Hand-over from my visit to the surgical research group of a university hospital.

They practise remote keyhole heart surgery and need an operating table with three seven-axis robot arms. Two arms hold wristed gripping instruments and one holds a stereo endoscope. Their console and control computer stand elsewhere. We expect to build four systems a year.

**Arms**
- Carry 3 kg at the tool mount in any pose, and reach at least 650 mm from shoulder to tool mount.
- Turn the shoulder at 90°/s and the elbow at 120°/s.
- Weigh no more than 12 kg each, so that one technician can lift one.
- Stay where they are when the stop button is pressed or power fails.
- Give way when an assistant pushes them.
- No leads along the outside, where drapes catch.

**Instruments**
- 10 mm shafts, for their 10 to 12 mm entry ports, with at least 230 mm free beyond the arm.
- The tip bends at least 35° each way in two directions, holds 5 N sideways at the jaws' ends, and reports the force on it.
- At most 1 kg each, changed by hand without tools.

**Table**
- Lying surface at least 1,750 by 430 mm, between 800 and 1,000 mm above the floor, for a patient of 1,500 N.
- Arms on both sides, movable along the table.
- It must also hold their heart phantom's tray, 192 by 168 mm, so that it can't slide.

**Surroundings**
The arms are draped. What enters the patient is sterilised cold, and must be insulated for contact with the heart (IEC 60601-1, type CF). The hospital provides an isolated 48 V supply and a serial data link.

Our shop mills, turns, prints, cuts and welds, and assembles electronics. Outside firms cast, mould, forge, extrude, form sheet, cut gears, heat-treat, plate and make circuit boards. Drives, bearings and medical optics come from catalogues.

## Design

**What the arm must hold**

I start with gravity, because the arms work slowly and spend most of their time holding still. I set the upper arm at 310 mm, the forearm at 385 mm and the tool face 76 mm beyond the wrist's centre, so the straight reach is 771 mm. The payload alone gives 3 × 9.81 × 0.771 = 23 N m at the shoulder. With links that I estimate at 2.5, 1.6 and 0.5 kg, it becomes about 40 N m with the arm straight and level. The shoulder's pitch stops at 45°, though, so with the forearm level it sees about 33 N m. The elbow needs about 19 N m.

The first axis is upright and carries no gravity torque. It only has to swing the arm round.

**Three arms on one table**

Floor carts would leave the arms free to shift against the patient. I hang the arms on the table instead. Two aluminium extrusions, 110 mm deep, run its full length with T-slots underneath. Each arm has a mounting plate with four M8 screws into slot nuts, so it slides to any place along the beam. The shoulder then sits 1,000 mm above the floor, about 100 mm above the pads.

A welded steel post, yoke and feet carry the beams. The feet's rubber pads stand 320 mm from the middle, but the arms stand at 385 mm, so I check tipping without a patient. Two loaded arms stretched outward on one side give at most 2 × (40 + 8) = 96 N m. The table's 110 kg or so resists with 110 × 9.81 × 0.32 = 345 N m.

**Two motors share each heavy joint**

A motor and reducer for each shoulder axis is the obvious layout. With a size 20 strain wave set and a 50 mm motor, an axis would have 34 N m after losses, which leaves almost nothing over the 33 N m of gravity. I use a bevel differential instead. Two size 17 sets, 24 N m each, drive opposite side gears. Turning together they pitch the joint, and turning against each other they move the second axis, so either axis can have 48 N m. The two axes also cross at one point. The elbow and forearm roll use the same differential, rated at 36 N m to spare the spindle.

The pair shares its torque, so the worst pose isn't the straight one. With 28° of pitch, 52° of yaw and the elbow at 45°, I estimate that the two torques add up to 46 N m. That is close to 48.

Each side needs 24 / 100 = 0.24 N m from its motor before losses, and the 50 mm frameless motor gives 0.42 N m. In line with the reducer, the motor, 51.5 mm long, would reach about 100 mm out on each side. I lay the motors across the links below the joints and drive by belts on 24-tooth pulleys, which keeps the elbow 130 mm wide.

At 24 N m the teeth carry 24 / 0.0222 = 1,080 N at their mean radius. The gears are therefore case-hardened 16MnCr5, lapped in pairs. Nuts on the carrier's stubs draw each mesh closed.

The first axis has one size 20 set in line with its motor. With losses it gives 34 N m, on a 60 mm crossed roller bearing.

A spoked torque sensor sits on the output side of every reducer, where the reducer's friction can't hide a push from outside. The controller can then let the arm yield.

**A wrist with a hole through it**

If the instrument were clamped beside the wrist, every push along its shaft would twist the wrist. I run the shaft through the wrist's centre, in an 11.6 mm bore with a sleeve that narrows it to 10.2 mm. The drive sits above the wrist and the tip comes out below.

A fork on both sides would put a second bearing about 42 mm out, on the side where the other tools work. I carry the head on one side only, on a 25 mm crossed roller bearing, and the free side stays at 28 mm radius.

The wrist's two motors stay in the forearm, 161 and 203 mm from the elbow, and drive by long belts and two shafts, one inside the other. The payload at the tool face needs 2.2 N m, and 5 N at the jaws' ends, 292 mm away, adds 1.5 N m. The wrist gives 8 N m, limited by the belts.

**The instrument**

Two spring prongs click the tool into the collar, and a finger and thumb free them through two windows. The tool's base is acetal. An acetal sleeve in the wrist's bore and ceramic drive pins complete the insulation from arm and motors. The endoscope has a PPSU holder with the same prongs. The drive, with three gear motors, unscrews from the tool and needs no sterilising. The tip passes the wrist's bore on its way in, though, and a liner fixed there couldn't be sterilised. The sleeve is therefore loose, sterilised with the tool and put in first. It reaches 1 mm out of the wrist cover. Its 16 mm head stands on the collar's floor, so that it can't drop onto the patient, and the tool's base keeps it down.

Pairs of 0.5 mm tungsten ropes move the tip. The peak of 0.48 N m at a lever of 3.3 mm pulls 145 N, against a breaking load of 400 N. Six gauged struts behind the jaws measure the force.

**Making a dozen arms a year**

Moulds or castings make no sense for twelve arms. Covers are printed in resin with 2 mm walls, and several are one shape used twice, turned round. Frames are milled from 7075, which keeps the 6 mm side plates light. Flat pieces are laser-cut, and round ones turned. Motors, brakes, reducers, bearings, belts and the endoscope are bought.

**Leads and assembly**

Power and data enter under each base. One harness climbs through the hollow first axis, the shoulder's carrier and the elbow's spindle, with slack loops at both joints. Four boards in each arm serve its seven motors, so motor leads stay short. A slip ring takes the tool's supplies across the last axis.

Bearings fix the order of assembly. The column's foot is pressed in before the torque sensor closes the way for an anvil, since the force would otherwise go through the rollers. Each reducer of shoulder and elbow is joined to its sensor and input shaft on the bench, and goes in as one unit. The harness is threaded before each joint closes. The covers of upper arm, forearm and wrist come last. For service they unscrew, and an arm comes off with its four M8 screws.

**Against the brief**

- 3 kg in any pose: to be tested. By estimate the worst pose takes 46 of the 48 N m.
- Reach: met, 771 mm with the wrist straight against the 650 asked, and a little less with a tool in place, whose shaft must clear the forearm.
- 90 and 120°/s: to be tested for one axis at a time. The motors must turn at 1,500 and 2,000 rpm, and up to twice that when both axes of a pair move. Both at full speed is missed: with 0.42 N m at 2 A, the motors would then make at least 54 V at the shoulder and 0.21 × 419 × √(2/3) = 72 V at the elbow, over the 48 V supplied. A faster winding, with boards and leads for its higher current, has to be worked out.
- Arm mass: met by estimate, about 10 kg of the 12 allowed.
- Holding at a stop: missed if a belt breaks, and otherwise to be tested, since the stop button works through the hospital's supply. Two 0.6 N m brakes make up to 120 N m at the shoulder, where 46 are needed. They sit on the motors, so a broken belt frees that side. Each belt must become two of half its width on the same pulleys. The rollers of shoulder and elbow, 4 mm wide, are too narrow for two, so wider ones that clear the covers have to be worked out; a test with one belt cut must then show that the other holds. The belts are looked at in every service.
- Giving way to a push: to be tested.
- No outside leads: met; two hang below each base.
- Instrument shaft: met by the gripping instruments, 10 mm, with 260 mm free below the sleeve. Missed by the endoscope, which has 193 mm, so it needs a shaft at least 37 mm longer. Where the arms stand, its tip would then meet a gripping instrument, and a pad as the forearm rolls. The places and poses of the three arms have to be worked out together for it.
- Tip: to be tested. It has ±40° of travel, and 0.3 N m over 48 mm holds 6 N, but a rope may slacken as it bends. Force reading: to be tested.
- Instrument mass: met by estimate, 0.85 kg where 1 kg is the limit.
- Change by hand: met, though the tool needs about 370 mm of free height to come out.
- Cold sterilising and type CF insulation: to be tested.
- Draped arms: not shown. How the drape closes round the tool's collar, and how warm the covers get under it while the motors hold a load, have to be worked out.
- Lying surface: met, 1,975 by 480 mm for at least 1,750 by 430, and 898 mm high for 800 to 1,000, with gaps of 20 to 25 mm between the pads and the phantom's well in one of them.
- 1,500 N patient: to be tested. Spread over back and seat pads, it bends the overhanging beams with about 290 N m at the yoke's edge.
- Arms on both sides, movable: met, one on one side and two on the other, on slots 2,060 mm long.
- Phantom's tray: missed in part. A well of 194 by 170 mm, closed all round, leaves it 2 mm of play; in one of 222 by 250 mm it could shift by up to 82 mm across. The tray is oval, though, and can still turn by up to 16° each way, so the well needs a firm foam wedge of 58 by 51 mm in each corner.
- 48 V and serial link: met in voltage. The arms' rails are laid out for 3 × 12.5 = 37.5 A, and the data leads for RS-485 and a separate video pair. Whether the hospital's supply and link suit these has to be asked.

Some weak spots remain. Column, forearm roll and wrist pitch have no hard stops, so the controller alone protects the harness. It must also keep the shoulder's hood off the column when pitch and yaw are both far out. The two ropes of a pair don't change length quite equally as the tip bends, and their shared capstan can't take up the slack. Whether tightening them to 30 N is enough has to be worked out; if not, the capstan needs a spring. The jaws have a little end play. The boards' gate-drive capacitors need checking on the bench. A torn or chafed 48 V lead can start a fire under the drapes. Where a cable hole has no bush, the lead therefore wears heat-shrink sleeve, 0.3 mm thick, and the steel tubes round the leads, which have no room for a bush, have rounded ends. Protection against tearing is missed as long as the three joints have no stops. Their 324° of travel leave 36° for a pin and its lug together, and the column needs a buffer, since the payload alone brings 2.2 J at 90°/s; both have to be worked out. The bevel gears take long to cut.

**Open points**

The model that follows still lacks five changes named above.
- Needed before release: paired belts with wider rollers, a faster winding for the motors of shoulder and elbow with boards and leads to suit, stops for column, forearm roll and wrist pitch, the endoscope's longer shaft with places and poses of the arms that suit it, and the wedges for the phantom's tray.

design.py (build123d, millimetres) builds the pieces and their assembly, and ends with product, the parts list, where each made piece names the folder of its shop programs. Its other words: bodies: what moves as one, the first standing still; joins: how the copies of a body hold; joints: a tree, each at 0 in the pose drawn; couples: gears, screws, belts and cables; cables: drawn only; order: each copy with the way it comes from, and how far; show: about six seconds of the product at work; carries: the load of its use; yearly: how many are made in a year; spec: the ratings, loads, sizes and flows of such a product; drives: what moves each axis; tools: tool points with their payload. Part 1 of 5:

FILE: design.py
"""Three seven-axis MIRO arms on one table, with two wristed instruments and a stereo endoscope."""

import functools
import math
from bisect import bisect
from collections import defaultdict
from itertools import accumulate
from types import SimpleNamespace as Sizes

from build123d import *


# ---------------------------------------------------------------- Arms and their places
UPPER_ARM, FOREARM = 310, 385
SHOULDER_HEIGHT = 1000
ARM_OFFSET = 385  # from the table's middle to axis 1
ARMS = {  # place along the table, side of the table, angles of axes 1 to 7, covers, tool
    "near": Sizes(x=-202, side=-1, angles=(54, 0, 51, 111, 58, 130, 0), cover="White", tool="endoscope"),
    "middle": Sizes(x=-25, side=1, angles=(-50, 24, 5, 68, -1, -111, 0), cover="White", tool="instrument"),
    "right": Sizes(x=498, side=1, angles=(-93, -13, -4, 111, -11, -121, 0), cover="Clear", tool="instrument"),
}
AXES = [  # name, direction, range, rated and peak N m, degrees a second; where pitch and yaw of the shoulder are both far out, the controller keeps hood and column apart
    ("column", (0, 0, 1), (-162, 162), 34, 57, 90),  # rated by the motor, peak by the reducer
    ("shoulder pitch", (0, 1, 0), (-45, 45), 48, 74, 90),  # by two reducers
    ("shoulder yaw", (1, 0, 0), (-52, 52), 48, 74, 90),
    ("elbow", (0, 1, 0), (-50, 140), 36, 60, 120),  # by two reducers, with a margin for the spindle
    ("forearm roll", (0, 0, 1), (-162, 162), 36, 60, 120),
    ("wrist pitch", (0, 1, 0), (-162, 162), 8, 10, 180),  # by two belts of 240 N; in each pair of axes the controller holds the sum of both torques to the peak
    ("tool roll", (0, 0, 1), (-162, 162), 8, 10, 180),
]
TIP_AXES = ["tip pitch", "tip yaw", "grip"]

# ---------------------------------------------------------------- Fits and screws
EDGE, LEAD_IN = 0.3, 0.5  # lead-in chamfers of turned pieces, and of milled seats and pockets
PRESS = 0.06  # a pressed shaft is so much over its hole; a plastic bush is sold oversize, and drawn at its nominal size
SLIP = 0.04  # a pilot or a bonded seat is so much under its hole
FLAT = 0.4  # depth of the driving flats on motor and input shafts
SQUARE_PLAY = 0.08  # of the wrist's square drives; retaining compound fills it
DOWEL, DOWEL_SEAT, DOWEL_L = 4, 3.97, 12  # a dowel is tight in the piece that keeps it
PIN, PIN_SEAT, PIN_HOLE = 2, 1.98, 2.05  # so is a small pin, and free in the other piece
TIGHT, SNUG = 0.015, 0.01  # a bearing's seat (N7) is so much under its outer ring, and its journal (k5) so much over its bore
PITCH = {2: 0.4, 2.5: 0.45, 3: 0.5, 4: 0.7, 5: 0.8, 6: 1, 8: 1.25}
CLEAR = {2: 2.4, 2.5: 2.9, 3: 3.4, 4: 4.5, 5: 5.5, 6: 6.6, 8: 9}
HEAD = {2: (3.8, 1.5), 2.5: (4.5, 2), 3: (5.5, 2.5), 4: (7, 3), 5: (8.5, 4), 6: (10, 5), 8: (13, 6)}  # head and key

BEARINGS = {  # bore, outside, width, grams
    "MR105": (5, 10, 4, 1.2), "685": (5, 11, 5, 1.9), "618-8": (8, 16, 4, 3), "6700": (10, 15, 4, 1.9), "6801": (12, 21, 5, 6), "63801": (12, 21, 7, 8.5), "6702": (15, 21, 4, 3.6), "6802": (15, 24, 5, 7),
    "6704": (20, 27, 4, 6), "6804": (20, 32, 7, 18), "F6804": (20, 32, 7, 20), "NKI 20": (20, 32, 16, 49), "6710": (50, 62, 6, 34), "CRB 25": (25, 41, 8, 50), "CRB 60": (60, 90, 13, 300),
}
BEARING_FLANGE = (35, 1.5)  # of the F6804
JOURNALS = {kind: bore + min(SNUG, bore / 1000) for kind, (bore, *_) in BEARINGS.items()}  # miniature bearings take less
JOURNALS["6704"] = BEARINGS["6704"][0] - SLIP  # bonded with retaining compound, since the upper tool gear leaves no room for an anvil
SEATS = {kind: outside - TIGHT for kind, (_, outside, *_) in BEARINGS.items()}
NEEDLES = {"HK0808": (8, 12, 8, 2.7), "HK1512": (15, 21, 12, 11)}
REDUCERS = {  # short strain wave cup sets, 100 to 1; hub: where the wave generator's hub begins and ends
    11: Sizes(od=40, width=5, circle=35, screw=2.5, pitch_d=27.9, cup=9, boss=19, boss_t=2, bore=7, boss_circle=14.5, boss_screw=2, hub=(0.3, 5.1), hub_d=9, shaft=4.5, torque=5, grams=(18, 7, 11)),
    17: Sizes(od=60, width=6.5, circle=54, screw=3, pitch_d=43.2, cup=11.5, boss=27, boss_t=2.5, bore=11, boss_circle=19, boss_screw=3, hub=(-4, 3), hub_d=14.5, shaft=11, torque=24, grams=(48, 22, 34)),
    20: Sizes(od=70, width=7.5, circle=62, screw=3, pitch_d=50.8, cup=16.5, boss=32, boss_t=2.5, bore=16, boss_circle=24, boss_screw=3, hub=(0, 8), hub_d=18, shaft=11, torque=40, grams=(70, 38, 52)),
}
RATIO, REDUCER_SCREWS = 100, 6
CUP_ROOM, CUP_PILOT = 0.6, 1.8  # the room before a flexspline's open end, and the length of the pilot in its boss
MOTORS = {  # lengths run from the case's front face to the tail
    "Joint": Sizes(od=50, stack=14, coil=4, gap_d=35, air=0.6, rotor_bore=26, bearing="6801", case_d=54, flange_d=68, flange_at=5, reducer=20, seat=(11, 8), bore=5,
                   brake=(48, 12, 42, 2.5), ring_d=20, torque=0.42, amps=(2, 3.8), brake_torque=0.6, grams=(112, 49, 110)),
    "Wrist": Sizes(od=25, stack=8, coil=3, gap_d=15.5, air=0.35, rotor_bore=10, bearing="MR105", case_d=28, flange_d=40, flange_at=0, reducer=11, seat=(4.5, 4.8), bore=0,
                   brake=(26, 9, 21, 2), ring_d=9, torque=0.063, amps=(1.2, 3.8), brake_torque=0.1, grams=(13, 5, 25)),
}
LIP, FLANGE_T, BRAKE_SCREWS, BRAKE_GRIP, RING_T = 1, 3, 3, 5.5, 3
for m in MOTORS.values():
    m.wall = LIP + BEARINGS[m.bearing][2]
    m.tail = BEARINGS[m.bearing][0] - 1
    m.stack_at = m.wall + 1 + m.coil
    m.lid_at = m.stack_at + m.stack + m.coil + 1
    m.brake_at = m.lid_at + m.wall
    m.ring_at = m.brake_at + m.brake[1] + 0.5
READER_TURN = 330
POTS = {"Column": (76, 88), "Joint": (46, 56), "Roll": (23, 35), "Wrist": (38, 46)}  # ring potentiometers: bore, outside
SLIP_RINGS = {"Slip ring": (24, 37), "Gauge slip ring": (29, 40)}  # for the tool across axis 7, and for the gauges in the wrist's pulleys
POT_T, POT_STACK, POT_LEAD, BASE_POT_LEAD = 0.8, 2, 60, 58
BELT_PITCH, BELT_LAND, BELT_BACK, PULLEY_RIM = 3, 0.38, 0.8, 0.8
BELT_SLACK, WRIST_SLACK = 1, 4  # a belt slides on with so much to spare; a roller on an eccentric post takes it up, 0.5 more or less
IDLER_THROW = 2
IDLERS = {"Long": Sizes(height=14, roller="6700", screw=3), "Short": Sizes(height=11, roller="63801", screw=4)}

# ---------------------------------------------------------------- Differential of shoulder and elbow, from the joint's centre outward
BEVELS = {"Joint": Sizes(module=2.5, teeth=20, face=8, tool=2), "Large": Sizes(module=2, teeth=20, face=6, tool=1.5), "Small": Sizes(module=2, teeth=14, face=5, tool=1.5)}
PRESSURE_ANGLE, ADDENDUM, DEDENDUM = 20, 0.8, 1.05  # stub teeth
BACKLASH, MESH_TRAVEL, SHIM = 0.04, 0.3, 0.2  # the teeth are cut with so much play and lapped in pairs; a nut with so much travel, or at the wrist a shim, then closes each mesh
CROSS_FLAT, CROSS_BORE, CROSS_WAY, CROSS_SCREWS, SPINDLE_BORE, GAUGE_WAY, POT_WAY_D = 15.5, 23, 10, 10, 12, 4, 2
PIN_HEAD, CLOCKING_R, CLOCKING_L = (31, 2), 13.7, 6
CABLE_BUSHES = {CROSS_WAY: (8, 12), SPINDLE_BORE: (10, 12), GAUGE_WAY: (3, 6), POT_WAY_D: (1.2, 5)}  # for each hole, the bush's bore and length
GEAR_NOSE, GEAR_RUN_OUT, STUB_END = 18, 3.4, 25
GEAR_NUT = Sizes(thread=12, pitch=1, length=7, tapped=9, head=(23.5, 1.5), bore=8, gap=0.5)  # gap: between its head and the stub's end
SENSOR_AT, SENSOR_END, SENSOR_FACE, SENSOR_SQUARE = 27.5, 31.5, 32, (36, 11)
SENSOR_SPOKES, SENSOR_GAUGE, INPUT_TAIL = (12.2, 15.8), 14, 27.5
GEAR_JOURNAL, GEAR_END, GEAR_BORE = 30, 36, 45
OUTPUT_HUB, OUTPUT_FLOOR, OUTPUT_END, OUTPUT_SQUARE = 48, 35, 40, (34, 6.5)
RING_AT, RING_R, PLATE_IN, PLATE_OUT = 29, 33.5, 38.5, 44.5
REDUCER_SEAT = SENSOR_FACE + REDUCERS[17].cup
LID_OUT, PULLEY_AT, PULLEY_W, PULLEY_TEETH = 52.5, 53, 8, 24
SHOULDER_BELT, ELBOW_BELT = 276, 234
SHOULDER_CENTRES, ELBOW_CENTRES = ((belt - BELT_SLACK - PULLEY_TEETH * BELT_PITCH) / 2 for belt in (SHOULDER_BELT, ELBOW_BELT))
SHOULDER_IDLER, ELBOW_IDLER = (12.7, 51), (13.5, 40)  # the rollers' centres, across and along the belt
HEEL_ANGLE = 38  # the elbow's motors lie behind and below its axis
HEEL = (-ELBOW_CENTRES * math.sin(math.radians(HEEL_ANGLE)), UPPER_ARM - ELBOW_CENTRES * math.cos(math.radians(HEEL_ANGLE)))

# ---------------------------------------------------------------- Base and column, from the shoulder's centre
COLUMN_R, BAND_TOP, BAND_T, POT_BOTTOM, STEP_Z = 66, -240, 18, -372, -53
BAND_BOTTOM = BAND_TOP - BAND_T
BASE_CIRCLE, BASE_FLANGE_D, BASE_FLANGE_T = 98, 108, 6
BASE_SENSOR_TOP, BASE_SENSOR_T, BASE_SENSOR_CIRCLE, BASE_PILOT = BAND_TOP - 13, 6, 52, 2
BASE_SEAT = BASE_SENSOR_TOP - BASE_SENSOR_T - REDUCERS[20].cup
BASE_SPACER, GUIDE_TUBE, HOLLOW_SHAFT = 6, (6, 7, 84), 8
FOOT_TOP, FOOT_FLOOR, FOOT_BOTTOM, FOOT_HALF = -182, -228.5, -232, 33
FOOT_SCREWS, FOOT_DOWELS = [(x, z) for x in (-18, 18) for z in (-190, -218)], [(0, -189), (0, -219)]
COLUMN_COVER_X, COLUMN_COVER_Z = 26, (-38, -155, -226)
WEB_T, WEB_EARS, WEB_BRIDGE, WEB_BOTTOM, WEB_WINDOW, WEB_SCREW_Z = 3, -56, (-64, -86), -180, 25, (-61, -76, -138, -174)
STRAP_X, STRAP_T, STRAP_W, STRAP_TAB, STRAP_BOTTOM, STRAP_BOARD = 39, 3, 40, 56, POT_BOTTOM + 5, -316
STRAP_TURN = -60  # the two leads leave the pot to the arm's right
SOCKETS = {"Power": (26, 16, 12), "Data": (4, 12, 8)}  # place, thread and lead
SOCKET_PITCH, SOCKET_NUT = {"Power": 1.5, "Data": 1}, 2.6
POT_SCREWS, EARTH_STUD, EARTH_TAG = [(-24, -12), (-24, 12), (9, 15)], (-12, -12), (4.3, 8, 0.8)

# ---------------------------------------------------------------- Upper arm
FORK_IN, FORK_OUT, FORK_HALF, FORK_BORE, ROOT_HALF, TAB_T = 42, 48, 22, 28, 18, 6.5
ROOT_BOTTOM, ROOT_TOP, FORK_KNEE, FORK_NECK = 70, 104, 55.5, 77
FORK_SCREWS, FORK_DOWELS = [(y, z) for y in (-9, 9) for z in (83, 97)], [(-17.5, 90), (17.5, 90)]
HOOD_SCREW, NECK_SCREW, CHEEK_SCREW = (45, 40), (0, 110), (24, 42)
BEAM_FOOT, BEAM_HALF, BEAM_WEB, BEAM_BOARD = (-3, 112), 25, 4, 57
BEAM_LEAN = math.degrees(math.atan2(BEAM_FOOT[0] - HEEL[0], HEEL[1] - BEAM_FOOT[1]))

# ---------------------------------------------------------------- Forearm, from the elbow's centre
ROLL_BEARING, ROLL_NUT, ROLL_SEAM, TUBE_END, TUBE_FLAT = 80, (30, 7), 96, 128, 23
TUBE_SCREWS, TUBE_DOWELS = [(x, z) for x in (-10, 10) for z in (104, 120)], [(0, 103), (0, 123)]
BELLY_SCREWS, SPINE_HALF = [(0, 112), (39, 360)], 23
WRIST_TEETH, SENSOR_TEETH, WRIST_PULLEY_W, WRIST_IDLER, PULLEY_GAUGE, PULLEY_RECESS = 36, 48, 10, (-16, 338), 11.7, 1
WRIST_DRIVES = {name: Sizes(seat=seat, belt=belt, z=FOREARM - (belt - WRIST_SLACK - (WRIST_TEETH + SENSOR_TEETH) * BELT_PITCH / 2) / 2) for name, seat, belt in (("outer", 30.5, 579), ("inner", 41.5, 495))}
DRIVE_BEARING, DRIVE_NOSE, DRIVE_PULLEY, DRIVE_SQUARE = 12.5, 23.2, 23.5, (10, 3)  # above a wrist reducer's seat; a square drive's flats and corner radius
SPINE_BOSS, SPINE_IN, SPINE_FLOOR, SPINE_TOP, SPINE_BOARD, SIDE_SCREWS, SPINE_WAY = 32, 35, 39, 51.5, 285, [(0, 236), (12, 341)], (3, 343)

# ---------------------------------------------------------------- Wrist, from its centre
BRACKET_HALF, BRACKET_IN, BRACKET_OUT, BRACKET_TOP, BRACKET_BOTTOM, BRACKET_T = 17, 23.5, 30, 29, -27, 5.5
TRUNNION_BEARING, TRUNNION_END, WRIST_CIRCLE = 33.5, 48, 47
LARGE_FACE, LARGE_BACK, SMALL_BACK = 17.5, 23, 17
WRIST_SQUARES, TOOL_SQUARES = {"outer": (13.7, 5.4), "inner": (6.6, 2)}, {"Large": (17, 5.5), "Small": (15.2, 6)}  # in the sensor pulleys and in the tool shaft's gears
COLLAR_D, COLLAR_BORE, COLLAR_AT, COLLAR_FLOOR, TOOL_FACE, TOOL_BORE, SLEEVE = 56, 50, 31, 34, 76, 11.6, (10.2, 16, -31.5)  # the sterile sleeve's bore, head and lower end
HEAD_SCREWS = [(x, BRACKET_BOTTOM + BRACKET_T / 2) for x in (-13.5, 13.5)]
LEAD_TUBE = Sizes(d=3.5, wall=0.25, bend=7, angle=55, corner=13.4, out=23.5, top=21.5)  # takes the head's leads past the gears
STAY_SCREWS, STAY_T = (-7.5, -2.5), 2.5

# ---------------------------------------------------------------- Instrument and endoscope, from the wrist's centre
CAN_D, BAND_AT, CAN_AT, CAN_TOP = 64, 96, 108, 218
SPIGOT_AT, SHAFT_D, SHAFT_BORE, SHAFT_TOP, SHAFT_END = 60, 10, 8.5, 76, -234
TOOL_KEY, PRONG = Sizes(d=5, length=6, z=71), Sizes(width=10, thick=2, tip=36, catch=45, barb=0.7, window=(16, 10))  # the quick coupling in the collar
JACK = Sizes(thread=8, pitch=1, screwed=3, d=11, socket=16, nose=(7, 8), seats=26)  # blind-mate connectors; seats: from the socket's to the plug's
TOOL_LEAD, GAUGE_JACK, DRIVE_KEY, DRIVE_KEY_PIN = (15.5, 60), (15.5, 180), (19, 300), (4, 40)  # radius and angle, and the pin's diameter and length
TIP_PITCH, TIP_YAW, TIP_JAW, TIP_END = -244, -257, -277, -292
TIP_SLOT, TIP_ROOM, TIP_DRUM, TIP_PIN, TIP_STUB = 6.4, 5.3, 3.05, 2, 3
TIP_WAY, TIP_THROAT, TIP_BEND = 2, 9, 5  # the ropes' way, its throat above a fork's pin, and the radius of its mouths, 10 ropes
WAIST, STRUT_GAP, STRUT_GAUGE = (8, 4.2), 2.8, (1.2, 2.4, 0.1)  # the tip's force sensor
ROPE_D, ROPE_HOLE, ROPE_ANCHOR = 0.5, 0.7, (3.45, 2)  # tungsten, 7 x 37, breaks at 400 N
TIP_LEVER = TIP_DRUM + ROPE_D / 2
GUIDE_BORE, GUIDE_BEND, GUIDE_D, GUIDE_AT, GUIDE_TOP, BASE_FLOOR = 7, 5, 18, 80, 88, 84  # the bell mouth that turns the ropes into the shaft
SEAL, SEAL_SQUEEZE = (9.5, 3), 0.5
NECK_THREAD, NECK_TOP, BASE_POCKET, DRIVE_PILOT, DRIVE_FLANGE = (56, 1.5), 104, 47, (50, 2), (54, 2)  # where the drive parts from the tool
CAPSTAN_D, CAPSTAN_SPLIT, CAPSTAN_TOP, CAPSTAN_SEAT, STRAND_HEIGHTS = 8, 4, 15, 9, (3.3, 5.4)  # above the base's floor
DOG, DOG_PIN, DOG_CIRCLE, DOG_GAP = (14, 6), (3, 10), 9, 2.5
TOOL_MOTOR_R, TOOL_MOTOR_FACE, TOOL_BOARD_Z, GEAR_MOTOR_CIRCLE, GEAR_MOTOR_L, MOTOR_PLUG_R = 16, 113, 203, 17, 70, 22
DRIVE_FLOOR, DOG_AT = BASE_FLOOR + JACK.seats, BASE_FLOOR + CAPSTAN_TOP + DOG_GAP
CAN_VENT = (40, 178)
SCOPE_TIP, SCOPE_AT = -225, TOOL_FACE + 2

# ---------------------------------------------------------------- Boards
BOARD = (84, 36, 1.6)
BUS_PLUG, DRIVE_PLUG, ENCODER_PLUG, GAUGE_PLUG, POT_PLUG, ROLL_PLUG = (36.5, 0), (19, 12.5), (26, -14.5), (17.5, -14.5), (9.5, -14.5), (0, -14.5)  # each but the last has a twin at -x
BOARD_HOLES, THERMAL_PAD, TOOL_BOARD_D, TRUNK_D = [(-22, 0), (22, 0)], (76, 30, 1), 56, 4
PAD_T = THERMAL_PAD[2]

# ---------------------------------------------------------------- Covers
WALL = 2
HORN_HALF, HORN_IN, BALL_R, BALL_HALF, HOOD_R, HOOD_HALF, HOOD_TOP = 36, 29, 62, 28, 67.5, 36, 80
CHEEK_R, CHEEK_IN, CHEEK_OUT, BARREL_R, BARREL_HALF, SNOUT_R = 47, 35, 65, 41, 34, 39
GUARD_HALF, GUARD_TOP, GUARD_BOTTOM, GUARD_ARCH = 30.2, 30.2, 10, 27.4
HEAD_R, HEAD_BOTTOM, SIDE_IN = 28, -30.5, 30
NECK = [  # height; back and front; half width; fullness
    (HOOD_TOP + 0.5, -36, 36, 36, 2), (102, -38, 35, 35.5, 2.4), (130, -45, 27, 35.5, 2.6), (160, -54, 19, 37, 2.6), (195, -68, 13, 40, 2.6), (225, -80, 8, 44, 2.6), (250, -86, 2, 46, 2.6)]
FOREARM_ROWS = [  # length; half height; belly and side; fullness of the side and of the belly
    (ROLL_SEAM + 0.5, 39, -39, 39, 2, 2), (112, 39, -38, 44, 2.1, 2.1), (135, 39, -32, 63, 2.4, 2.4), (160, 39, -23, 75, 2.7, 2.7), (190, 38, -14, 80, 3, 3), (220, 37, -1, 81, 3.2, 3.4),
    (250, 35, 17, 81.5, 3.5, 4.2), (285, 33, 28, 82, 4, 5.5), (340, 31, SIDE_IN, 83, 4.5, 7), (FOREARM - 4, 30, SIDE_IN, 83, 4.5, 7), (FOREARM + 30, 30, SIDE_IN, 83, 4.5, 7)]
SEAM, CAP_SEAM, FOOT_SEAM, HOOD_CAP = (0.8, 0.6), 62, 14, 30  # width and depth of the seam lines; their places on side cover and base pot, and the ring on the hood's lobes
SNOUT_VENT, HEAD_VENTS, VENT_D = (60, 70), [(angle, z) for angle in (200, 340) for z in (-12, 12)], 2.5  # angle and height
SIDE_SEAM = [(104, 78), (128, 52), (165, 44), (260, 44), (430, 44.5)]  # along the forearm and across it

# ---------------------------------------------------------------- Table
BEAM_ENDS, BEAM_H, BEAM_W, BEAM_FACE = (-780, 1280), 110, 100, 305
BEAM_BOTTOM, BEAM_GROOVES = SHOULDER_HEIGHT + BAND_TOP, (10, 37, 54, 71, 100)
BEAM_SLOTS = (285, 255, 222)  # from the table's middle: two for the arms, one for yoke and deck
PLATE_HALF, PLATE_BOLT_Y, PLATE_SUNK = 50, 34, 10
POST, POST_WALL, YOKE, YOKE_BOLT_X = (270, 250), 4, (400, 480, 8), 175
FOOT_TUBE, FOOT_ENDS, FOOT_SPAN, RUBBER_FOOT = (60, 120, 3), (-650, 1150), 700, (45, 12)  # the feet stand under the table's ends
PAD_W, PAD_H = 480, 28
PADS = {"Head pad": (-760, -185), "Back pad": (-165, 185), "Seat pad": (205, 810), "Leg pad": (835, 1215)}
DECK_W, DECK_T, PEG_INSET = 466, 4, 40
PEGS = {name: [(x, y) for x in (begin + PEG_INSET, stop - PEG_INSET) for y in (-BEAM_SLOTS[2], BEAM_SLOTS[2])] for name, (begin, stop) in PADS.items()}  # the deck's screws, whose heads keep the pads
WELL = (194, 170, 20)  # 2 mm more than the phantom's tray each way
HEART_AT, CRADLE, CRADLE_STUDS = (335, 0), (96, 84, 2), 12
PENDANT_AT, PENDANT_R, PENDANT_L, PENDANT_STOP = (690, 140), 27, 120, (45, 40)

UP, DOWN = (Align.CENTER, Align.CENTER, Align.MIN), (Align.CENTER, Align.CENTER, Align.MAX)
CUT = Mode.SUBTRACT


# ================================================================ Modelling helpers
def polar(r, angle):
    return Vector(r * math.cos(math.radians(angle)), r * math.sin(math.radians(angle)))


def half_section(start, outside, inside=(), edge=EDGE):
    """The section of a turned piece: from start, each (diameter, end) of the outside and of the bore, with the outer corners chamfered."""
    def steps(rows):
        return [(d / 2, z) for (d, end), begin in zip(rows, [start, *(z for _, z in rows)]) for z in (begin, end)]
    corners = steps(outside) + steps(inside or [(0, outside[-1][1])])[::-1]
    corners = [Vector(p) for p, q in zip(corners, corners[-1:] + corners) if p != q]
    points = []
    for before, at, after in zip(corners[-1:] + corners, corners, corners[1:] + corners[:1]):
        size = min(edge, (at - before).length / 3, (after - at).length / 3)
        if at.X > 0 and size > 0.1 and (at - before).cross(after - at).Z > 0:
            points += [at + (before - at).normalized() * size, at + (after - at).normalized() * size]
        else:
            points.append(at)
    with BuildSketch(Plane.XZ) as sketch:
        Polygon(*points, align=None)
    return sketch.sketch


def tapped(size, depth=None, through=None):
    """A tapped hole down from each active location: blind with its pilot drilled three pitches deeper, or through a wall."""
    Cylinder(size / 2, through or depth, align=DOWN, mode=CUT)
    if depth:
        Cylinder((size - PITCH[size]) / 2, depth + 3 * PITCH[size], align=DOWN, mode=CUT)


def drilled(d, depth):
    Cylinder(d / 2, depth, align=DOWN, mode=CUT)


def lead_in(d):
    Cone(d / 2 - LEAD_IN, d / 2 + LEAD_IN, 2 * LEAD_IN, align=DOWN, mode=CUT)


def bored(d, depth):
    """A seat with its lead-in, down from each active location."""
    drilled(d, depth)
    lead_in(d)


def facing(at, normal):
    """A location whose z points out of a face."""
    return Location(Plane(origin=at, z_dir=normal))


def across(y, side=1):
    """The plane at y on which x and z are drawn as x and y; it extrudes toward -y."""
    return Plane.XZ.offset(-y * side)


def belt_outline(circles, grow=0.0, plane=Plane.XY):
    """The taut outline round circles (x, y, r), given anticlockwise; one whose r is negative presses on it from outside."""
    circles = [(Vector(x, y), r + grow) for x, y, r in circles]
    pairs = list(zip(circles, circles[1:] + circles[:1]))
    normals = [math.degrees(math.atan2((b - a).Y, (b - a).X) - math.acos((ra - rb) / (b - a).length)) for (a, ra), (b, rb) in pairs]
    with BuildSketch(plane) as sketch:
        with BuildLine():
            for ((a, ra), (b, rb)), coming, going in zip(pairs, normals[-1:] + normals, normals):
                middle = coming + ((going - coming) % 360 - 360 * (ra < 0)) / 2
                ThreePointArc(*(a + polar(ra, angle) for angle in (coming, middle, going)))
                Line(a + polar(ra, going), b + polar(rb, going))
        make_face()
    return sketch.sketch


def square_hole(square):
    """A hub's drive: a square with round corners, by its flats and its corner radius."""
    with BuildSketch() as sketch:
        RectangleRounded(square[0], square[0], square[1])
    return sketch.sketch


def square_pocket(square, mouth, floor):
    """That hole between two heights, with its lead-in."""
    way = math.copysign(1, mouth - floor)
    extrude(Pos(Z=floor) * square_hole(square), amount=mouth - floor, mode=CUT)
    loft([Pos(Z=mouth + way * step) * square_hole((square[0] + 2 * (step + LEAD_IN), square[1] + step + LEAD_IN)) for step in (-LEAD_IN - 0.1, 0)], ruled=True, mode=CUT)


def square_waste(square):
    """What is milled off a shaft for that hub."""
    with BuildSketch() as sketch:
        Circle(square[0])
        RectangleRounded(square[0] - SQUARE_PLAY, square[0] - SQUARE_PLAY, square[1] - SQUARE_PLAY / 2, mode=CUT)
    return sketch.sketch


def flat(bore, begin, end, mode=CUT):
    """The flat on the +y side of a shaft for that bore; added, it is the flat in the bore."""
    with Locations((0, bore / 2 - FLAT - SLIP / 2 * (mode == CUT), begin)):
        Box(0.7 * bore, FLAT + 0.1, end - begin, align=(Align.CENTER, Align.MIN, Align.MIN), mode=mode)


def idler_screw(centre):
    """An eccentric post's screw; the post is drawn at the middle of its throw."""
    return centre[0], centre[1] - IDLER_THROW


def spoke_windows(inner, outer, spoke, corner, count=4, turn=45):
    """The windows between the measuring spokes of a torque sensor."""
    with BuildSketch() as sketch:
        Circle(outer)
        Circle(inner, mode=CUT)
        with PolarLocations(0, count, turn):
            Rectangle(2 * outer, spoke, align=(Align.MIN, Align.CENTER), mode=CUT)
        fillet([v for v in sketch.vertices() if abs(v.Y) > 1e-6 or turn == 0], corner)
    return sketch.sketch


def oval(z, x0, x1, y0, y1, *fullness):
    """A section across z: its fullness is 2 for an ellipse and 6 for nearly square, and a second one holds for the half toward -y."""
    def point(t):
        c, s = math.cos(t), math.sin(t)
        power = 2 / fullness[0 if s > 0 else -1]
        return Vector((x0 + x1) / 2 + (x1 - x0) / 2 * math.copysign(abs(c) ** power, c), (y0 + y1) / 2 + (y1 - y0) / 2 * math.copysign(abs(s) ** power, s), z)
    fine = [point(k * math.pi / 400 + 0.3) for k in range(801)]
    run = [0, *accumulate((b - a).length for a, b in zip(fine, fine[1:]))]
    spots = [(bisect(run, s := run[-1] * k / 24) - 1, s) for k in range(24)]
    return Wire([Edge.make_spline([fine[i] + (fine[i + 1] - fine[i]) * ((s - run[i]) / (run[i + 1] - run[i])) for i, s in spots], periodic=True, parameters=list(range(25)))])


def flowing(rows, count):
    """A smooth solid along z through rows (z, x0, x1, y0, y1, n), lofted at even steps on curves that never overshoot the rows."""
    steps = [math.hypot(b[0] - a[0], max(abs(v - u) for u, v in zip(a[1:5], b[1:5]))) for a, b in zip(rows, rows[1:])]
    rates = [[(v - u) / h for u, v in zip(a, b)] for a, b, h in zip(rows, rows[1:], steps)]
    slopes = [rates[0], *([2 * p * q / (p + q) if p * q > 0 else 0 for p, q in zip(a, b)] for a, b in zip(rates, rates[1:])), rates[-1]]
    wires = []
    for i in range(count):
        s, k = i * sum(steps) / (count - 1), 0
        while k < len(steps) - 1 and s > steps[k]:
            s, k = s - steps[k], k + 1
        t, h = s / steps[k], steps[k]
        wires.append(oval(*((1 + 2 * t) * (1 - t) ** 2 * a + t * (1 - t) ** 2 * h * p + t * t * (3 - 2 * t) * b + t * t * (t - 1) * h * q
                            for a, b, p, q in zip(rows[k], rows[k + 1], slopes[k], slopes[k + 1]))))
    return Solid.make_loft(wires)


def thinned(rows, wall):
    """The rows of the room inside a wall."""
    def slope(k, i):
        a, b = rows[max(k - 1, 0)], rows[min(k + 1, len(rows) - 1)]
        return (b[i] - a[i]) / (b[0] - a[0])
    return [(r[0], *(r[i] + wall * math.hypot(1, slope(k, i)) * (1 if i % 2 else -1) for i in range(1, 5)), *r[5:]) for k, r in enumerate(rows)]


def screw_posts(places, skin):
    """Posts from a cover's skin down to the frame; each place is on the frame, with z pointing outward."""
    with BuildPart() as posts:
        with Locations(*places):
            Cylinder(4.6, 60, align=UP)
        add(skin, mode=Mode.INTERSECT)
    return posts.part


def seam_line(sheet, below):
    """A fine groove where a thin solid crosses a cover's skin, down to the body below."""
    add(sheet - below, mode=CUT)


def screw_wells(places):
    """The holes for a cover's M3 screws, whose heads bear one wall above the frame."""
    with Locations(*places):
        Cylinder(CLEAR[3] / 2, 2 * WALL + 1, mode=CUT)
        with Locations((0, 0, WALL)):
            Cylinder(3, 60, align=UP, mode=CUT)


# ================================================================ Covers: printed in white or clear resin
def pot_body(inset):
    with BuildPart() as pot:
        with BuildSketch(Plane.XZ) as section:
            with BuildLine():
                top = Polyline((COLUMN_R - 5 - inset, POT_BOTTOM + inset), (0, POT_BOTTOM + inset), (0, BAND_BOTTOM + inset), (COLUMN_R - inset, BAND_BOTTOM + inset), (COLUMN_R - inset, BAND_BOTTOM - 30))
                TangentArc(top @ 1, top @ 0, tangent=(0, -1))
            make_face()
            fillet(section.vertices().group_by(Axis.Y)[0].sort_by(Axis.X)[-1], 9 - inset)
        revolve(axis=Axis.Z)
    return pot.part


def make_base_pot():
    with BuildPart() as pot:
        add(pot_body(0))
        add(pot_body(WALL), mode=CUT)
        seam_line(Pos(Z=POT_BOTTOM + FOOT_SEAM) * Solid.make_cylinder(COLUMN_R + 1, SEAM[0]), pot_body(SEAM[1]))
        with Locations(*[(x, y, POT_BOTTOM + 1) for x, y in POT_SCREWS]):
            Cylinder(5, STRAP_BOTTOM - POT_BOTTOM - 1, align=UP)
        screw_wells([facing((x, y, STRAP_BOTTOM), (0, 0, -1)) for x, y in POT_SCREWS])
        for x, thread, _ in SOCKETS.values():
            with Locations((x, 0, POT_BOTTOM + WALL + 1)):
                drilled(thread + 5, WALL + 2)
    return pot.part


def column_body(inset):
    """A cylinder that ends in a ball, cut back to two horns above the step and flattened below it."""
    r, horn, bottom = COLUMN_R - inset, HORN_HALF - inset, BAND_TOP + 1 - inset
    with BuildPart() as column:
        with BuildSketch(Plane.XZ):
            with BuildLine():
                Polyline((0, r), (0, bottom), (r, bottom), (r, 0))
                RadiusArc((r, 0), (0, r), -r)
            make_face()
        revolve(axis=Axis.Z)
        with BuildSketch(Plane.XZ):
            with BuildLine():
                Polyline((horn, 0), (horn, STEP_Z - inset), (r - 11, STEP_Z - inset), (r + 2, STEP_Z - 65), (r + 2, bottom - 1), (0, bottom - 1))
                mirror(about=Plane.YZ)
                ThreePointArc((horn, 0), (0, horn), (-horn, 0))
            make_face()
        extrude(amount=2 * r, both=True, mode=Mode.INTERSECT)
    return column.part


COLUMN_POSTS = [facing((-COLUMN_COVER_X, -PLATE_OUT, z), (0, -1, 0)) for z in COLUMN_COVER_Z] + [facing((-COLUMN_COVER_X, PLATE_OUT, COLUMN_COVER_Z[1]), (0, 1, 0))]


def make_column_shell():
    """The rear half; the front half is the same piece turned round."""
    with BuildPart() as pocket:  # where ball and hood swing
        Sphere(HOOD_R + 4, rotation=(90, 0, 0))
        Box(200, 2 * HORN_IN, 200, mode=Mode.INTERSECT)
    with BuildPart() as shell:
        add(column_body(0))
        add(column_body(WALL), mode=CUT)
        add(screw_posts(COLUMN_POSTS, column_body(WALL / 2)))
        add(pocket.part, mode=CUT)
        screw_wells(COLUMN_POSTS)
        split(bisect_by=Plane.YZ.offset(-0.2), keep=Keep.BOTTOM)
    return shell.part


BALL_POSTS = [facing((0, y, -CROSS_FLAT), (0, 0, -1)) for y in (-CROSS_SCREWS, CROSS_SCREWS)]


def make_shoulder_ball():
    swing, reach = AXES[2][2][1], FORK_HALF + 1
    with BuildPart() as ball:
        for inset, mode in ((0, Mode.ADD), (WALL, CUT)):
            with BuildPart(mode=mode):
                Sphere(BALL_R - inset, rotation=(90, 0, 0))
                Box(200, 2 * (BALL_HALF - inset), 200, mode=Mode.INTERSECT)
        Cylinder(RING_AT + 1, 200, rotation=(90, 0, 0), mode=CUT)
        ends = [(*tuple(polar(80, 90 + angle))[:2], reach) for angle in (-swing, swing)]
        extrude(belt_outline([(0, 0, reach), *ends], plane=Plane.YZ), amount=100, both=True, mode=CUT)  # what the fork's legs sweep
        add(screw_posts(BALL_POSTS, Solid.make_sphere(BALL_R - WALL / 2)))
        screw_wells(BALL_POSTS)
        with BuildSketch(Plane.XY.offset(-35)):  # the harness's slot
            SlotOverall(86, 8)
        extrude(amount=-BALL_R, mode=CUT)
    return ball.part


GUARD_POSTS = [facing((0, y, CROSS_FLAT), (0, 0, 1)) for y in (-CROSS_SCREWS, CROSS_SCREWS)]


def make_shoulder_guard():
    """Keeps fingers from the bevel gears where the ball is open for the fork."""
    with BuildPart() as guard:
        for inset, mode in ((0, Mode.ADD), (WALL, CUT)):
            with BuildPart(mode=mode) as box:
                with Locations((0, 0, GUARD_BOTTOM - inset)):
                    Box(2 * (GUARD_HALF - inset), 2 * (BALL_HALF - inset), GUARD_TOP - GUARD_BOTTOM, align=UP)
                fillet(box.edges().group_by(Axis.Z)[-1] + box.edges().filter_by(Axis.Z), 5 - inset)
        for turn in ((90, 0, 0), (0, 90, 0)):
            Cylinder(GUARD_ARCH, 200, rotation=turn, mode=CUT)
        with Locations(*GUARD_POSTS):
            Cylinder(4.6, GUARD_TOP - WALL / 2 - CROSS_FLAT, align=UP)
        screw_wells(GUARD_POSTS)
        with Locations((0, 0, GUARD_TOP - WALL)):
            Cone(CROSS_WAY / 2 - 1, CROSS_WAY / 2 + 0.5, WALL, align=UP, mode=CUT)  # the harness
    return guard.part


def hood_body(inset):
    """A bell round the upper arm's axis, cut to a strap over the shoulder's ball."""
    top = HOOD_TOP + inset
    with BuildPart() as relief:  # for the horns when both axes are tilted
        Sphere(HOOD_R + 2.5 + inset)
        Box(2 * (FORK_OUT + 1 + inset), 200, 200, mode=Mode.INTERSECT)
        Box(200, 2 * (BALL_HALF + 0.3 - inset), 200, mode=CUT)
    with BuildPart() as hood:
        with BuildSketch(Plane.XZ):
            with BuildLine():
                belly = CenterArc((0, 0), HOOD_R + WALL + 0.3 - inset, -40, 40)
                bell = Spline(belly @ 1, (68 - inset, 28), (61 - inset, 48), (52 - 1.3 * inset, 63), (NECK[0][2] + 0.6 - 1.3 * inset - inset, top), tangents=[(0, 1), (-0.7, 0.7)])
                Polyline(bell @ 1, (0, top), (0, (belly @ 0).Y), belly @ 0)
            make_face()
        revolve(axis=Axis.Z)
        Box(200, 2 * (HOOD_HALF + 1 - inset), 200, mode=Mode.INTERSECT)
        add(relief.part, mode=CUT)
    return hood.part


HOOD_POSTS = [facing((x, FORK_HALF, HOOD_SCREW[1]), (0, 1, 0)) for x in (-HOOD_SCREW[0], HOOD_SCREW[0])]


def make_shoulder_hood():
    """The left half; the right half is the same piece turned round."""
    with BuildPart() as horns:  # what the horns sweep
        Sphere(HOOD_R, rotation=(0, 90, 0))
        Box(2 * FORK_IN - 0.4, 200, 200, mode=Mode.INTERSECT)
    with BuildPart() as hood:
        add(hood_body(0))
        add(hood_body(WALL), mode=CUT)
        add(screw_posts(HOOD_POSTS, hood_body(WALL / 2)))
        add(horns.part, mode=CUT)
        with Locations((0, 0, HOOD_SCREW[1] - 4.8)):
            Box(2 * (FORK_OUT + WALL + 1.2), 200, 100, align=DOWN, mode=CUT)
        extrude(belt_outline([(0, 0, 26), (30, 60, 19), (30, 100, 19), (-30, 100, 19), (-30, 60, 19)], plane=Plane.YZ), amount=100, both=True, mode=Mode.INTERSECT)
        screw_wells(HOOD_POSTS)
        for turn in (90, -90):
            seam_line(Rot(Y=turn) * make_ring(HOOD_CAP, HOOD_CAP + 2 * SEAM[0], 2 * HOOD_R), hood_body(SEAM[1]))
        split(bisect_by=across(0.2), keep=Keep.BOTTOM)
    return hood.part


def cheek_plane(side):
    """The frame of one side drive of the elbow: z points outward, y to the motor."""
    return Location(Plane(origin=(0, 0, UPPER_ARM), x_dir=Vector(HEEL[0], 0, HEEL[1] - UPPER_ARM).cross(Vector(0, side, 0)), z_dir=(0, side, 0)))


def elbow_housing(inset):
    """Two bevelled cheeks round the elbow's axis, joined by the heel that holds the motors."""
    circles = [(0, UPPER_ARM, CHEEK_R), (-38, UPPER_ARM - 30, 38), (*HEEL, 41)]
    with BuildPart() as housing:
        extrude(belt_outline(circles, -inset, Plane.XZ), amount=CHEEK_OUT - inset, both=True)
        for end in housing.faces().filter_by(Axis.Y):
            rim = housing.faces().filter_by(Axis.Y).sort_by_distance(end.center())[0]
            chamfer(rim.edges(), 9 - 0.3 * inset, 13 - 0.7 * inset, reference=rim)
        fillet([e for e in housing.edges() if e.bounding_box().size.Y < 0.01 and abs(e.center().Y) < CHEEK_OUT - 5], 14 - inset)
    return housing.part


def forearm_sweep(grow):
    """The room between the cheeks in which the elbow's barrel and snout turn."""
    (low, high), r = AXES[3][2], BARREL_R + 1 + grow
    apex = polar(r / math.cos(math.radians((high - low - 180) / 2)), 270 - (high + low) / 2)
    with BuildPart() as room:
        with BuildSketch(Plane.XZ):
            with Locations((0, UPPER_ARM)):
                Polygon(apex, apex + polar(200, 90 - high), Vector(200, 200), apex + polar(200, 90 - low), align=None)
        extrude(amount=CHEEK_IN + grow, both=True)
    return room.part


@functools.cache
def upper_arm_body(inset):
    rows = thinned([(z, back, front, -half, half, n) for z, back, front, half, n in NECK], inset)
    rows[0] = (rows[0][0] - inset, *rows[0][1:])
    with BuildPart() as arm:
        add(flowing(rows, 12))
        add(elbow_housing(inset))
        add(forearm_sweep(inset), mode=CUT)
    return arm.part


def upper_posts(side):
    return [facing((NECK_SCREW[0], side * FORK_HALF, NECK_SCREW[1]), (0, side, 0)), cheek_plane(side) * Pos(side * CHEEK_SCREW[0], CHEEK_SCREW[1], PLATE_OUT)]


@functools.cache
def make_upper_shell_left():
    with BuildPart() as shell:
        add(upper_arm_body(0))
        add(upper_arm_body(WALL), mode=CUT)
        split(bisect_by=across(0.2), keep=Keep.BOTTOM)
        extrude(belt_outline([(0, UPPER_ARM, BARREL_R - 1), (*HEEL, 36)], plane=Plane.XZ), amount=-PLATE_IN, mode=CUT)  # passes over the cheek plate
        with Locations(*[Pos(Z=UPPER_ARM) * Rot(Y=angle) * Pos(Z=BARREL_R - 8) for angle in AXES[3][2]]):
            Cylinder(SNOUT_R + 0.7, 100, align=UP, mode=CUT)  # the snout is wider than the barrel
        add(screw_posts(upper_posts(1), upper_arm_body(WALL / 2)))
        screw_wells(upper_posts(1))
    return shell.part


def make_upper_shell_right():
    with BuildPart() as shell:
        add(mirror(make_upper_shell_left(), about=Plane.XZ, mode=Mode.PRIVATE))
    return shell.part


def barrel_body(inset):
    with BuildPart() as barrel:
        Cylinder(BARREL_R - inset, 2 * (BARREL_HALF + inset), rotation=(90, 0, 0))
        Cylinder(SNOUT_R - inset, ROLL_SEAM - 0.5 + inset, align=UP, rotation=(0, 0, 180))
    return barrel.part


BARREL_POSTS = [facing((CROSS_FLAT, y, 0), (1, 0, 0)) for y in (-CROSS_SCREWS, CROSS_SCREWS)]


def make_elbow_barrel():
    """The front half; the rear half is the same piece turned round."""
    with BuildPart() as barrel:
        add(barrel_body(0))
        add(barrel_body(WALL), mode=CUT)
        with Locations(facing((0, BARREL_HALF, 0), (0, 1, 0)), facing((0, -BARREL_HALF, 0), (0, -1, 0))):
            Cylinder(CHEEK_R + 1.5, 10, align=UP, mode=CUT)
        add(screw_posts(BARREL_POSTS, barrel_body(WALL / 2)))
        screw_wells(BARREL_POSTS)
        with Locations(facing(polar(SNOUT_R, SNOUT_VENT[0]) + Vector(0, 0, SNOUT_VENT[1]), polar(1, SNOUT_VENT[0]))):
            drilled(VENT_D, 2 * WALL)
        split(bisect_by=Plane.YZ.offset(0.2), keep=Keep.TOP)
    return barrel.part


@functools.cache
def forearm_body(inset):
    """Round at the roll seam, swinging out to one side, and closed by a barrel about the wrist's axis."""
    rows = thinned([(z, -half, half, *rest) for z, half, *rest in FOREARM_ROWS], inset)
    rows[0] = (rows[0][0] - inset, *rows[0][1:])
    _, _, half, belly, side, *fullness = rows.pop()
    for f in (0.97, 0.87, 0.7, 0.5, 0.3, 0.12):
        crown = 4 * (1 - f)
        rows.append((FOREARM + half * math.sqrt(1 - f * f), -half * f, half * f, belly + crown, side - crown, *fullness))
    return flowing(rows, 36)


def side_of_seam(shift):
    """All that lies on the side cover's side of its seam."""
    with BuildPart() as side:
        with BuildSketch(Plane.ZY):
            with BuildLine():
                seam = Spline(*[(z, y + shift) for z, y in SIDE_SEAM])
                Polyline(seam @ 1, (SIDE_SEAM[-1][0], 100), (SIDE_SEAM[0][0], 100), seam @ 0)
            make_face()
        extrude(amount=60, both=True)
    return side.part


@functools.cache
def forearm_skin():
    return forearm_body(0) - forearm_body(WALL)


SIDE_POSTS = [facing((x, y, z), (0, 1, 0)) for y, (x, z) in zip((SPINE_FLOOR, SPINE_TOP), SIDE_SCREWS)]


def make_forearm_side_cover():
    with BuildPart() as cover:
        add(forearm_skin())
        add(side_of_seam(0.2), mode=Mode.INTERSECT)
        sheet = across(CAP_SEAM) * Pos(0, FOREARM / 2) * Face.make_rect(2 * SNOUT_R + 10, 2 * FOREARM)
        extrude(sheet - forearm_body(SEAM[1]), amount=SEAM[0], mode=CUT)  # the second seam line
        add(screw_posts(SIDE_POSTS, forearm_body(WALL / 2)))
        screw_wells(SIDE_POSTS)
    return cover.part


def belly_posts(side):
    return [facing((side * x, y, z), (side, 0, 0)) for x, (y, z) in zip((TUBE_FLAT, SPINE_HALF), BELLY_SCREWS)]


@functools.cache
def make_forearm_belly_front():
    with BuildPart() as belly:
        add(forearm_skin())
        add(side_of_seam(-0.2), mode=CUT)
        split(bisect_by=Plane.YZ.offset(0.2), keep=Keep.TOP)
        add(screw_posts(belly_posts(1), forearm_body(WALL / 2)))
        screw_wells(belly_posts(1))
        with Locations(facing((0, SPINE_FLOOR, FOREARM), (0, 1, 0))):
            drilled(POTS["Wrist"][1] + 2, 20)
    return belly.part


def make_forearm_belly_rear():
    with BuildPart() as belly:
        add(mirror(make_forearm_belly_front(), about=Plane.YZ, mode=Mode.PRIVATE))
    return belly.part


def head_body(inset):
    with BuildPart() as head:
        with BuildSketch(Plane.XY.offset(HEAD_BOTTOM + inset)):
            Circle(HEAD_R - inset)
            Rectangle(2 * (HEAD_R - inset), SIDE_IN - 0.8 + inset, align=(Align.CENTER, Align.MIN))
        extrude(amount=COLLAR_AT - 0.6 - HEAD_BOTTOM)
        fillet(head.edges().group_by(Axis.Z)[0].sort_by(Axis.Y)[:-1], 8 - inset)
    return head.part


HEAD_POSTS = [facing((x, -BRACKET_HALF, z), (0, -1, 0)) for x, z in HEAD_SCREWS]


def make_wrist_cover():
    with BuildPart() as cover:
        add(head_body(0))
        add(head_body(WALL), mode=CUT)
        add(screw_posts(HEAD_POSTS, head_body(WALL / 2)))
        screw_wells(HEAD_POSTS)
        with Locations(*[facing(polar(HEAD_R, angle) + Vector(0, 0, z), polar(1, angle)) for angle, z in HEAD_VENTS]):
            drilled(VENT_D, 2 * WALL)
        with Locations((0, 0, HEAD_BOTTOM + WALL + 1)):
            drilled(TOOL_BORE + 1, WALL + 2)
    return cover.part


# ================================================================ Bought parts, modelled simply
def make_ring(bore, outside, width, edge=0):
    with BuildPart() as ring:
        revolve(half_section(0, [(outside, width)], [(bore, width)], edge), axis=Axis.Z)
    return ring.part


def make_bearing_outer(kind):
    bore, outside, width, _ = BEARINGS[kind]
    steps = [(outside, width - BEARING_FLANGE[1]), (BEARING_FLANGE[0], width)] if kind[0] == "F" else [(outside, width)]
    with BuildPart() as ring:
        revolve(half_section(0, steps, [(bore + 0.32 * (outside - bore) + 0.06, width)]), axis=Axis.Z)
    return ring.part


def make_bearing_inner(kind):
    bore, outside, width, _ = BEARINGS[kind]
    return make_ring(bore, bore + 0.32 * (outside - bore), width, EDGE)


def make_needle_cup(kind):
    bore, outside, width, _ = NEEDLES[kind]
    with BuildPart() as cup:
        revolve(half_section(0, [(outside, width)], [(bore + 0.8, 0.8), (outside - 1.6, width - 0.8), (bore + 0.8, width)]), axis=Axis.Z)
    return cup.part


def make_needles(kind):
    """Needles and cage as one ring."""
    bore, outside, width, _ = NEEDLES[kind]
    with BuildPart() as needles:
        revolve(half_section(0.9, [(outside - 1.64, width - 0.9)], [(bore + 0.02, width - 0.9)], 0), axis=Axis.Z)
    return needles.part


def make_jack(plug):
    """One half of a connector with eight ring contacts; its shoulder lies on z = 0, and its leads end in its thread."""
    nose, length = JACK.nose
    outside = [(JACK.d, JACK.seats - JACK.socket - 0.2), (nose, JACK.seats - JACK.socket + length - 0.2)] if plug else [(JACK.d, JACK.socket)]
    inside = [(0, outside[-1][1])] if plug else [(0, JACK.socket - length), (nose + 0.1, JACK.socket)]
    with BuildPart() as jack:
        revolve(half_section(-JACK.screwed, [(JACK.thread, 0), *outside], inside, LEAD_IN), axis=Axis.Z)
        with Locations(facing((0, 0, -JACK.screwed), (0, 0, -1))):
            drilled(5, JACK.screwed)
    return jack.part


def make_screw(size, length):
    head, key = HEAD[size]
    with BuildPart() as screw:
        Cylinder(head / 2, size, align=UP)
        Cylinder(size / 2, length, align=DOWN)
        with BuildSketch(Plane.XY.offset(size)):
            RegularPolygon(key / 2, 6, major_radius=False)
        extrude(amount=-0.55 * size, mode=CUT)
    return screw.part


def make_set_screw(size, length):
    with BuildPart() as screw:
        Cylinder(size / 2, length, align=DOWN)
        with BuildSketch():
            RegularPolygon(size / 4, 6, major_radius=False)
        extrude(amount=-1.2, mode=CUT)
    return screw.part


def make_circular_spline(size):
    r = REDUCERS[size]
    with BuildPart() as ring:
        revolve(half_section(0, [(r.od, r.width)], [(r.pitch_d + 0.1, r.width)]), axis=Axis.Z)  # the fine teeth are drawn as smooth faces
        with PolarLocations(r.circle / 2, REDUCER_SCREWS, 30):
            Hole(CLEAR[r.screw] / 2)
    return ring.part


def make_flexspline(size):
    r = REDUCERS[size]
    with BuildPart() as cup:
        revolve(half_section(-r.cup, [(r.boss, 0.4 - r.cup), (r.pitch_d, r.width)], [(r.bore, r.boss_t - r.cup), (r.pitch_d - 1.8, r.width)], 0), axis=Axis.Z)
        with PolarLocations(r.boss_circle / 2, REDUCER_SCREWS):
            Hole(CLEAR[r.boss_screw] / 2)
    return cup.part

def make_wave_generator(size):
    r = REDUCERS[size]
    (low, high), rim, plug = r.hub, r.width - EDGE, r.pitch_d - 1.9
    with BuildPart() as generator:
        with BuildSketch(Plane.XZ):
            Polygon((r.shaft / 2, low), (r.hub_d / 2, low), (r.hub_d / 2, EDGE + 0.2), (plug / 2, EDGE + 0.2), (plug / 2, rim), (0.7 * plug / 2, rim), (0.7 * plug / 2, 2),
                    (r.hub_d / 2, 2), (r.hub_d / 2, high), (r.shaft / 2, high), align=None)
        revolve(axis=Axis.Z)
        flat(r.shaft, low, high, Mode.ADD)
    return generator.part


def make_stator(kind):
    m = MOTORS[kind]
    with BuildPart() as stator:
        coil_out, coil_in = m.od - 3.2, m.gap_d + 2.6
        revolve(half_section(-m.coil, [(coil_out, 0), (m.od, m.stack), (coil_out, m.stack + m.coil)], [(coil_in, 0), (m.gap_d, m.stack), (coil_in, m.stack + m.coil)], 0), axis=Axis.Z)
    return stator.part


def make_rotor(kind):
    m = MOTORS[kind]
    return make_ring(m.rotor_bore, m.gap_d - 2 * m.air, m.stack + 2)


def make_brake_body(kind):
    m = MOTORS[kind]
    (d, length, circle, screw), shaft = m.brake, BEARINGS[m.bearing][0]
    with BuildPart() as brake:  # end plate, room for the disc, then armature, springs and coil
        revolve(half_section(0, [(d, length)], [(shaft + 4.2, 1), (circle - 5, 2.6), (shaft + 4.2, length)]), axis=Axis.Z)
        with Locations((0, 0, length)):
            with PolarLocations(circle / 2, BRAKE_SCREWS, 30):
                drilled(CLEAR[screw], length)
                drilled(HEAD[screw][0] + 0.4, length - BRAKE_GRIP)
    return brake.part


def make_brake_disc(kind):
    m = MOTORS[kind]
    shaft = BEARINGS[m.bearing][0]
    with BuildPart() as disc:
        revolve(half_section(0.3, [(shaft + 4, 1.1), (m.brake[2] - 6, 2.5), (shaft + 4, 7)], [(m.tail, 7)], 0), axis=Axis.Z)
        flat(m.tail, 0.3, 7, Mode.ADD)
    return disc.part


def make_angle_reader(kind):
    m = MOTORS[kind]
    with BuildPart() as reader:
        with Locations((m.ring_d / 2 + 0.4, 0, 0)):
            Box(0.24 * m.brake[0], 0.2 * m.brake[0], RING_T + 0.5, align=(Align.MIN, Align.CENTER, Align.MIN))
    return reader.part


def pulley_d(teeth):
    return teeth * BELT_PITCH / math.pi - 2 * BELT_LAND


def make_belt(teeth, centres, idler, roller, width):
    """Its back and cords; the teeth lie in the pulleys' grooves and are left out."""
    thick = BELT_LAND + BELT_BACK
    wheels = [(0, 0, pulley_d(teeth[0]) / 2), (abs(idler[0]), idler[1], -BEARINGS[roller][1] / 2 - thick - 0.02), (0, centres, pulley_d(teeth[1]) / 2)]
    with BuildPart() as belt:
        extrude(belt_outline(wheels, thick), amount=width / 2, both=True)
        extrude(belt_outline(wheels, 0.02), amount=width / 2, both=True, mode=CUT)
    return belt.part


def make_block(length, width, height):
    with BuildPart() as block:
        Box(length, width, height, align=UP)
    return block.part


def make_thermal_pad():
    with BuildPart() as pad:
        Box(*THERMAL_PAD, align=UP)
        with Locations(*BOARD_HOLES):
            Hole(CLEAR[2.5] / 2)
    return pad.part


def make_socket(kind):
    thread = SOCKETS[kind][1]
    with BuildPart() as socket:  # its flange bears on the strap from inside
        revolve(half_section(-13, [(thread, 0), (thread + 4, 3), (thread - 2, 8)]), axis=Axis.Z)
    return socket.part


def make_socket_nut(kind):
    thread = SOCKETS[kind][1]
    with BuildPart() as nut:
        with BuildSketch():
            RegularPolygon((thread + 3) / 2, 6, major_radius=False, rotation=30)
            Circle(thread / 2, mode=CUT)
        extrude(amount=SOCKET_NUT)
    return nut.part


def make_slot_nut():
    with BuildPart() as nut:
        Box(22, 13.5, 4, align=UP)
        Box(22, 7.8, 3, align=DOWN)
        Hole(4)
    return nut.part


def make_table_pad(name):
    begin, end = PADS[name]
    with BuildPart() as pad:
        with BuildSketch():
            RectangleRounded(end - begin, PAD_W, 20)
        extrude(amount=PAD_H)
        fillet(pad.edges().group_by(Axis.Z)[-1], 17)
        chamfer(pad.edges().group_by(Axis.Z)[0], 5)
        with Locations(*[facing((x - (begin + end) / 2, y, 0), (0, 0, -1)) for x, y in PEGS[name]]):
            bored(HEAD[8][0] + 1, 9)
        if name == "Seat pad":
            with Locations((HEART_AT[0] - (begin + end) / 2, HEART_AT[1], PAD_H)):
                Box(*WELL, align=DOWN, mode=CUT)
    return pad.part


def make_heart():
    with BuildPart() as heart:
        add(Rot(Y=90) * flowing([(-78, -34, -26, -5, 5, 2), (-68, -50, -12, -20, 20, 2), (-40, -70, 0, -36, 36, 2.3), (0, -84, 0, -44, 44, 2.5), (36, -86, 0, -42, 42, 2.5), (58, -70, -14, -28, 28, 2), (64, -52, -34, -10, 10, 2)], 12))
        with Locations((44, -34, 27)):
            Sphere(24)  # auricle
        for place in (facing((30, -8, 58), (0.85, -0.2, 0.45)), facing((24, 16, 60), (0.6, 0.2, 0.7))):  # aorta and pulmonary trunk
            with Locations(place):
                Cylinder(13, 46, align=UP)
                with Locations((0, 0, 46)):
                    drilled(19, 10)
        split(bisect_by=Plane.XY.offset(2), keep=Keep.TOP)
    return heart.part


def make_heart_cradle():
    along, wide, thick = CRADLE
    with BuildPart() as cradle:
        with BuildSketch():
            Ellipse(along, wide)
        extrude(amount=thick)
        with Locations(*[((along - 6) * p.X, (wide - 6) * p.Y, thick) for p in (polar(1, 360 * (k + 0.5) / CRADLE_STUDS) for k in range(CRADLE_STUDS))]):
            Cylinder(2, WELL[2] - 2, align=UP)
            with Locations((0, 0, WELL[2] - 2)):
                Sphere(4.5)
    return cradle.part


def make_pendant():
    along, height = PENDANT_STOP
    with BuildPart() as grip:
        revolve(half_section(0, [(2 * PENDANT_R, PENDANT_L)], edge=6), axis=Axis.Z)
        split(bisect_by=Plane.YZ.offset(1 - PENDANT_R))
        with Locations(facing((0, 0, along), (1, 0, 0))):
            Cylinder(PENDANT_R - 2, height, align=UP)
            with Locations((0, 0, height)):
                with PolarLocations(PENDANT_R - 7, 6):
                    drilled(5, 2)
    return grip.part


def make_pendant_cap():
    with BuildPart() as cap:
        revolve(half_section(0, [(50, 16), (40, 24), (44, 36)], edge=4), axis=Axis.Z)
    return cap.part


def make_stop_button():
    with BuildPart() as button:
        revolve(half_section(0, [(20, 8), (30, 18)], edge=3), axis=Axis.Z)
    return button.part


def make_gear_motor():
    with BuildPart() as motor:  # the gearbox's face lies on z = 0
        revolve(half_section(-1.5, [(10, 0), (22, GEAR_MOTOR_L - 8), (20, GEAR_MOTOR_L)], [(4.1, 12), (0, GEAR_MOTOR_L)]), axis=Axis.Z)
        with Locations(Plane.XY.reverse()):
            with GridLocations(1, GEAR_MOTOR_CIRCLE, 1, 2):
                drilled(2, 5)
    return motor.part


def make_gear_motor_shaft():
    with BuildPart() as shaft:
        revolve(half_section(DOG_AT - TOOL_MOTOR_FACE, [(4, 11.9)]), axis=Axis.Z)
        with Locations((1.5, 0, -3)):
            Box(2, 4, 11, align=(Align.MIN, Align.CENTER, Align.MAX), mode=CUT)
    return shaft.part


def make_spacer_bolt():
    with BuildPart() as bolt:
        with BuildSketch():
            RegularPolygon(5.5 / 2, 6, major_radius=False)
        extrude(amount=TOOL_BOARD_Z - TOOL_MOTOR_FACE)
        Cylinder(1.5, 6, align=DOWN)
        with Locations((0, 0, TOOL_BOARD_Z - TOOL_MOTOR_FACE)):
            drilled(3, 7)
    return bolt.part


def make_endoscope():
    with BuildPart() as scope:
        revolve(half_section(SCOPE_TIP, [(SHAFT_D, SCOPE_AT), (26, 100), (20, 112), (28, 124), (22, 150), (26, 185)], edge=0.8), axis=Axis.Z)
        with Locations((0, 0, SCOPE_TIP + 0.3)):
            with GridLocations(4.4, 1, 2, 1):
                drilled(3.6, 1)  # the two objectives
        for z, length in ((106, 30), (140, 34)):  # ports for an outside light and monitor, unused here
            with Locations(facing((0, 0, z), (0, -1, 0.5))):
                Cylinder(4.5, length, align=UP)
                Cylinder(6, length - 9, align=UP)
    return scope.part
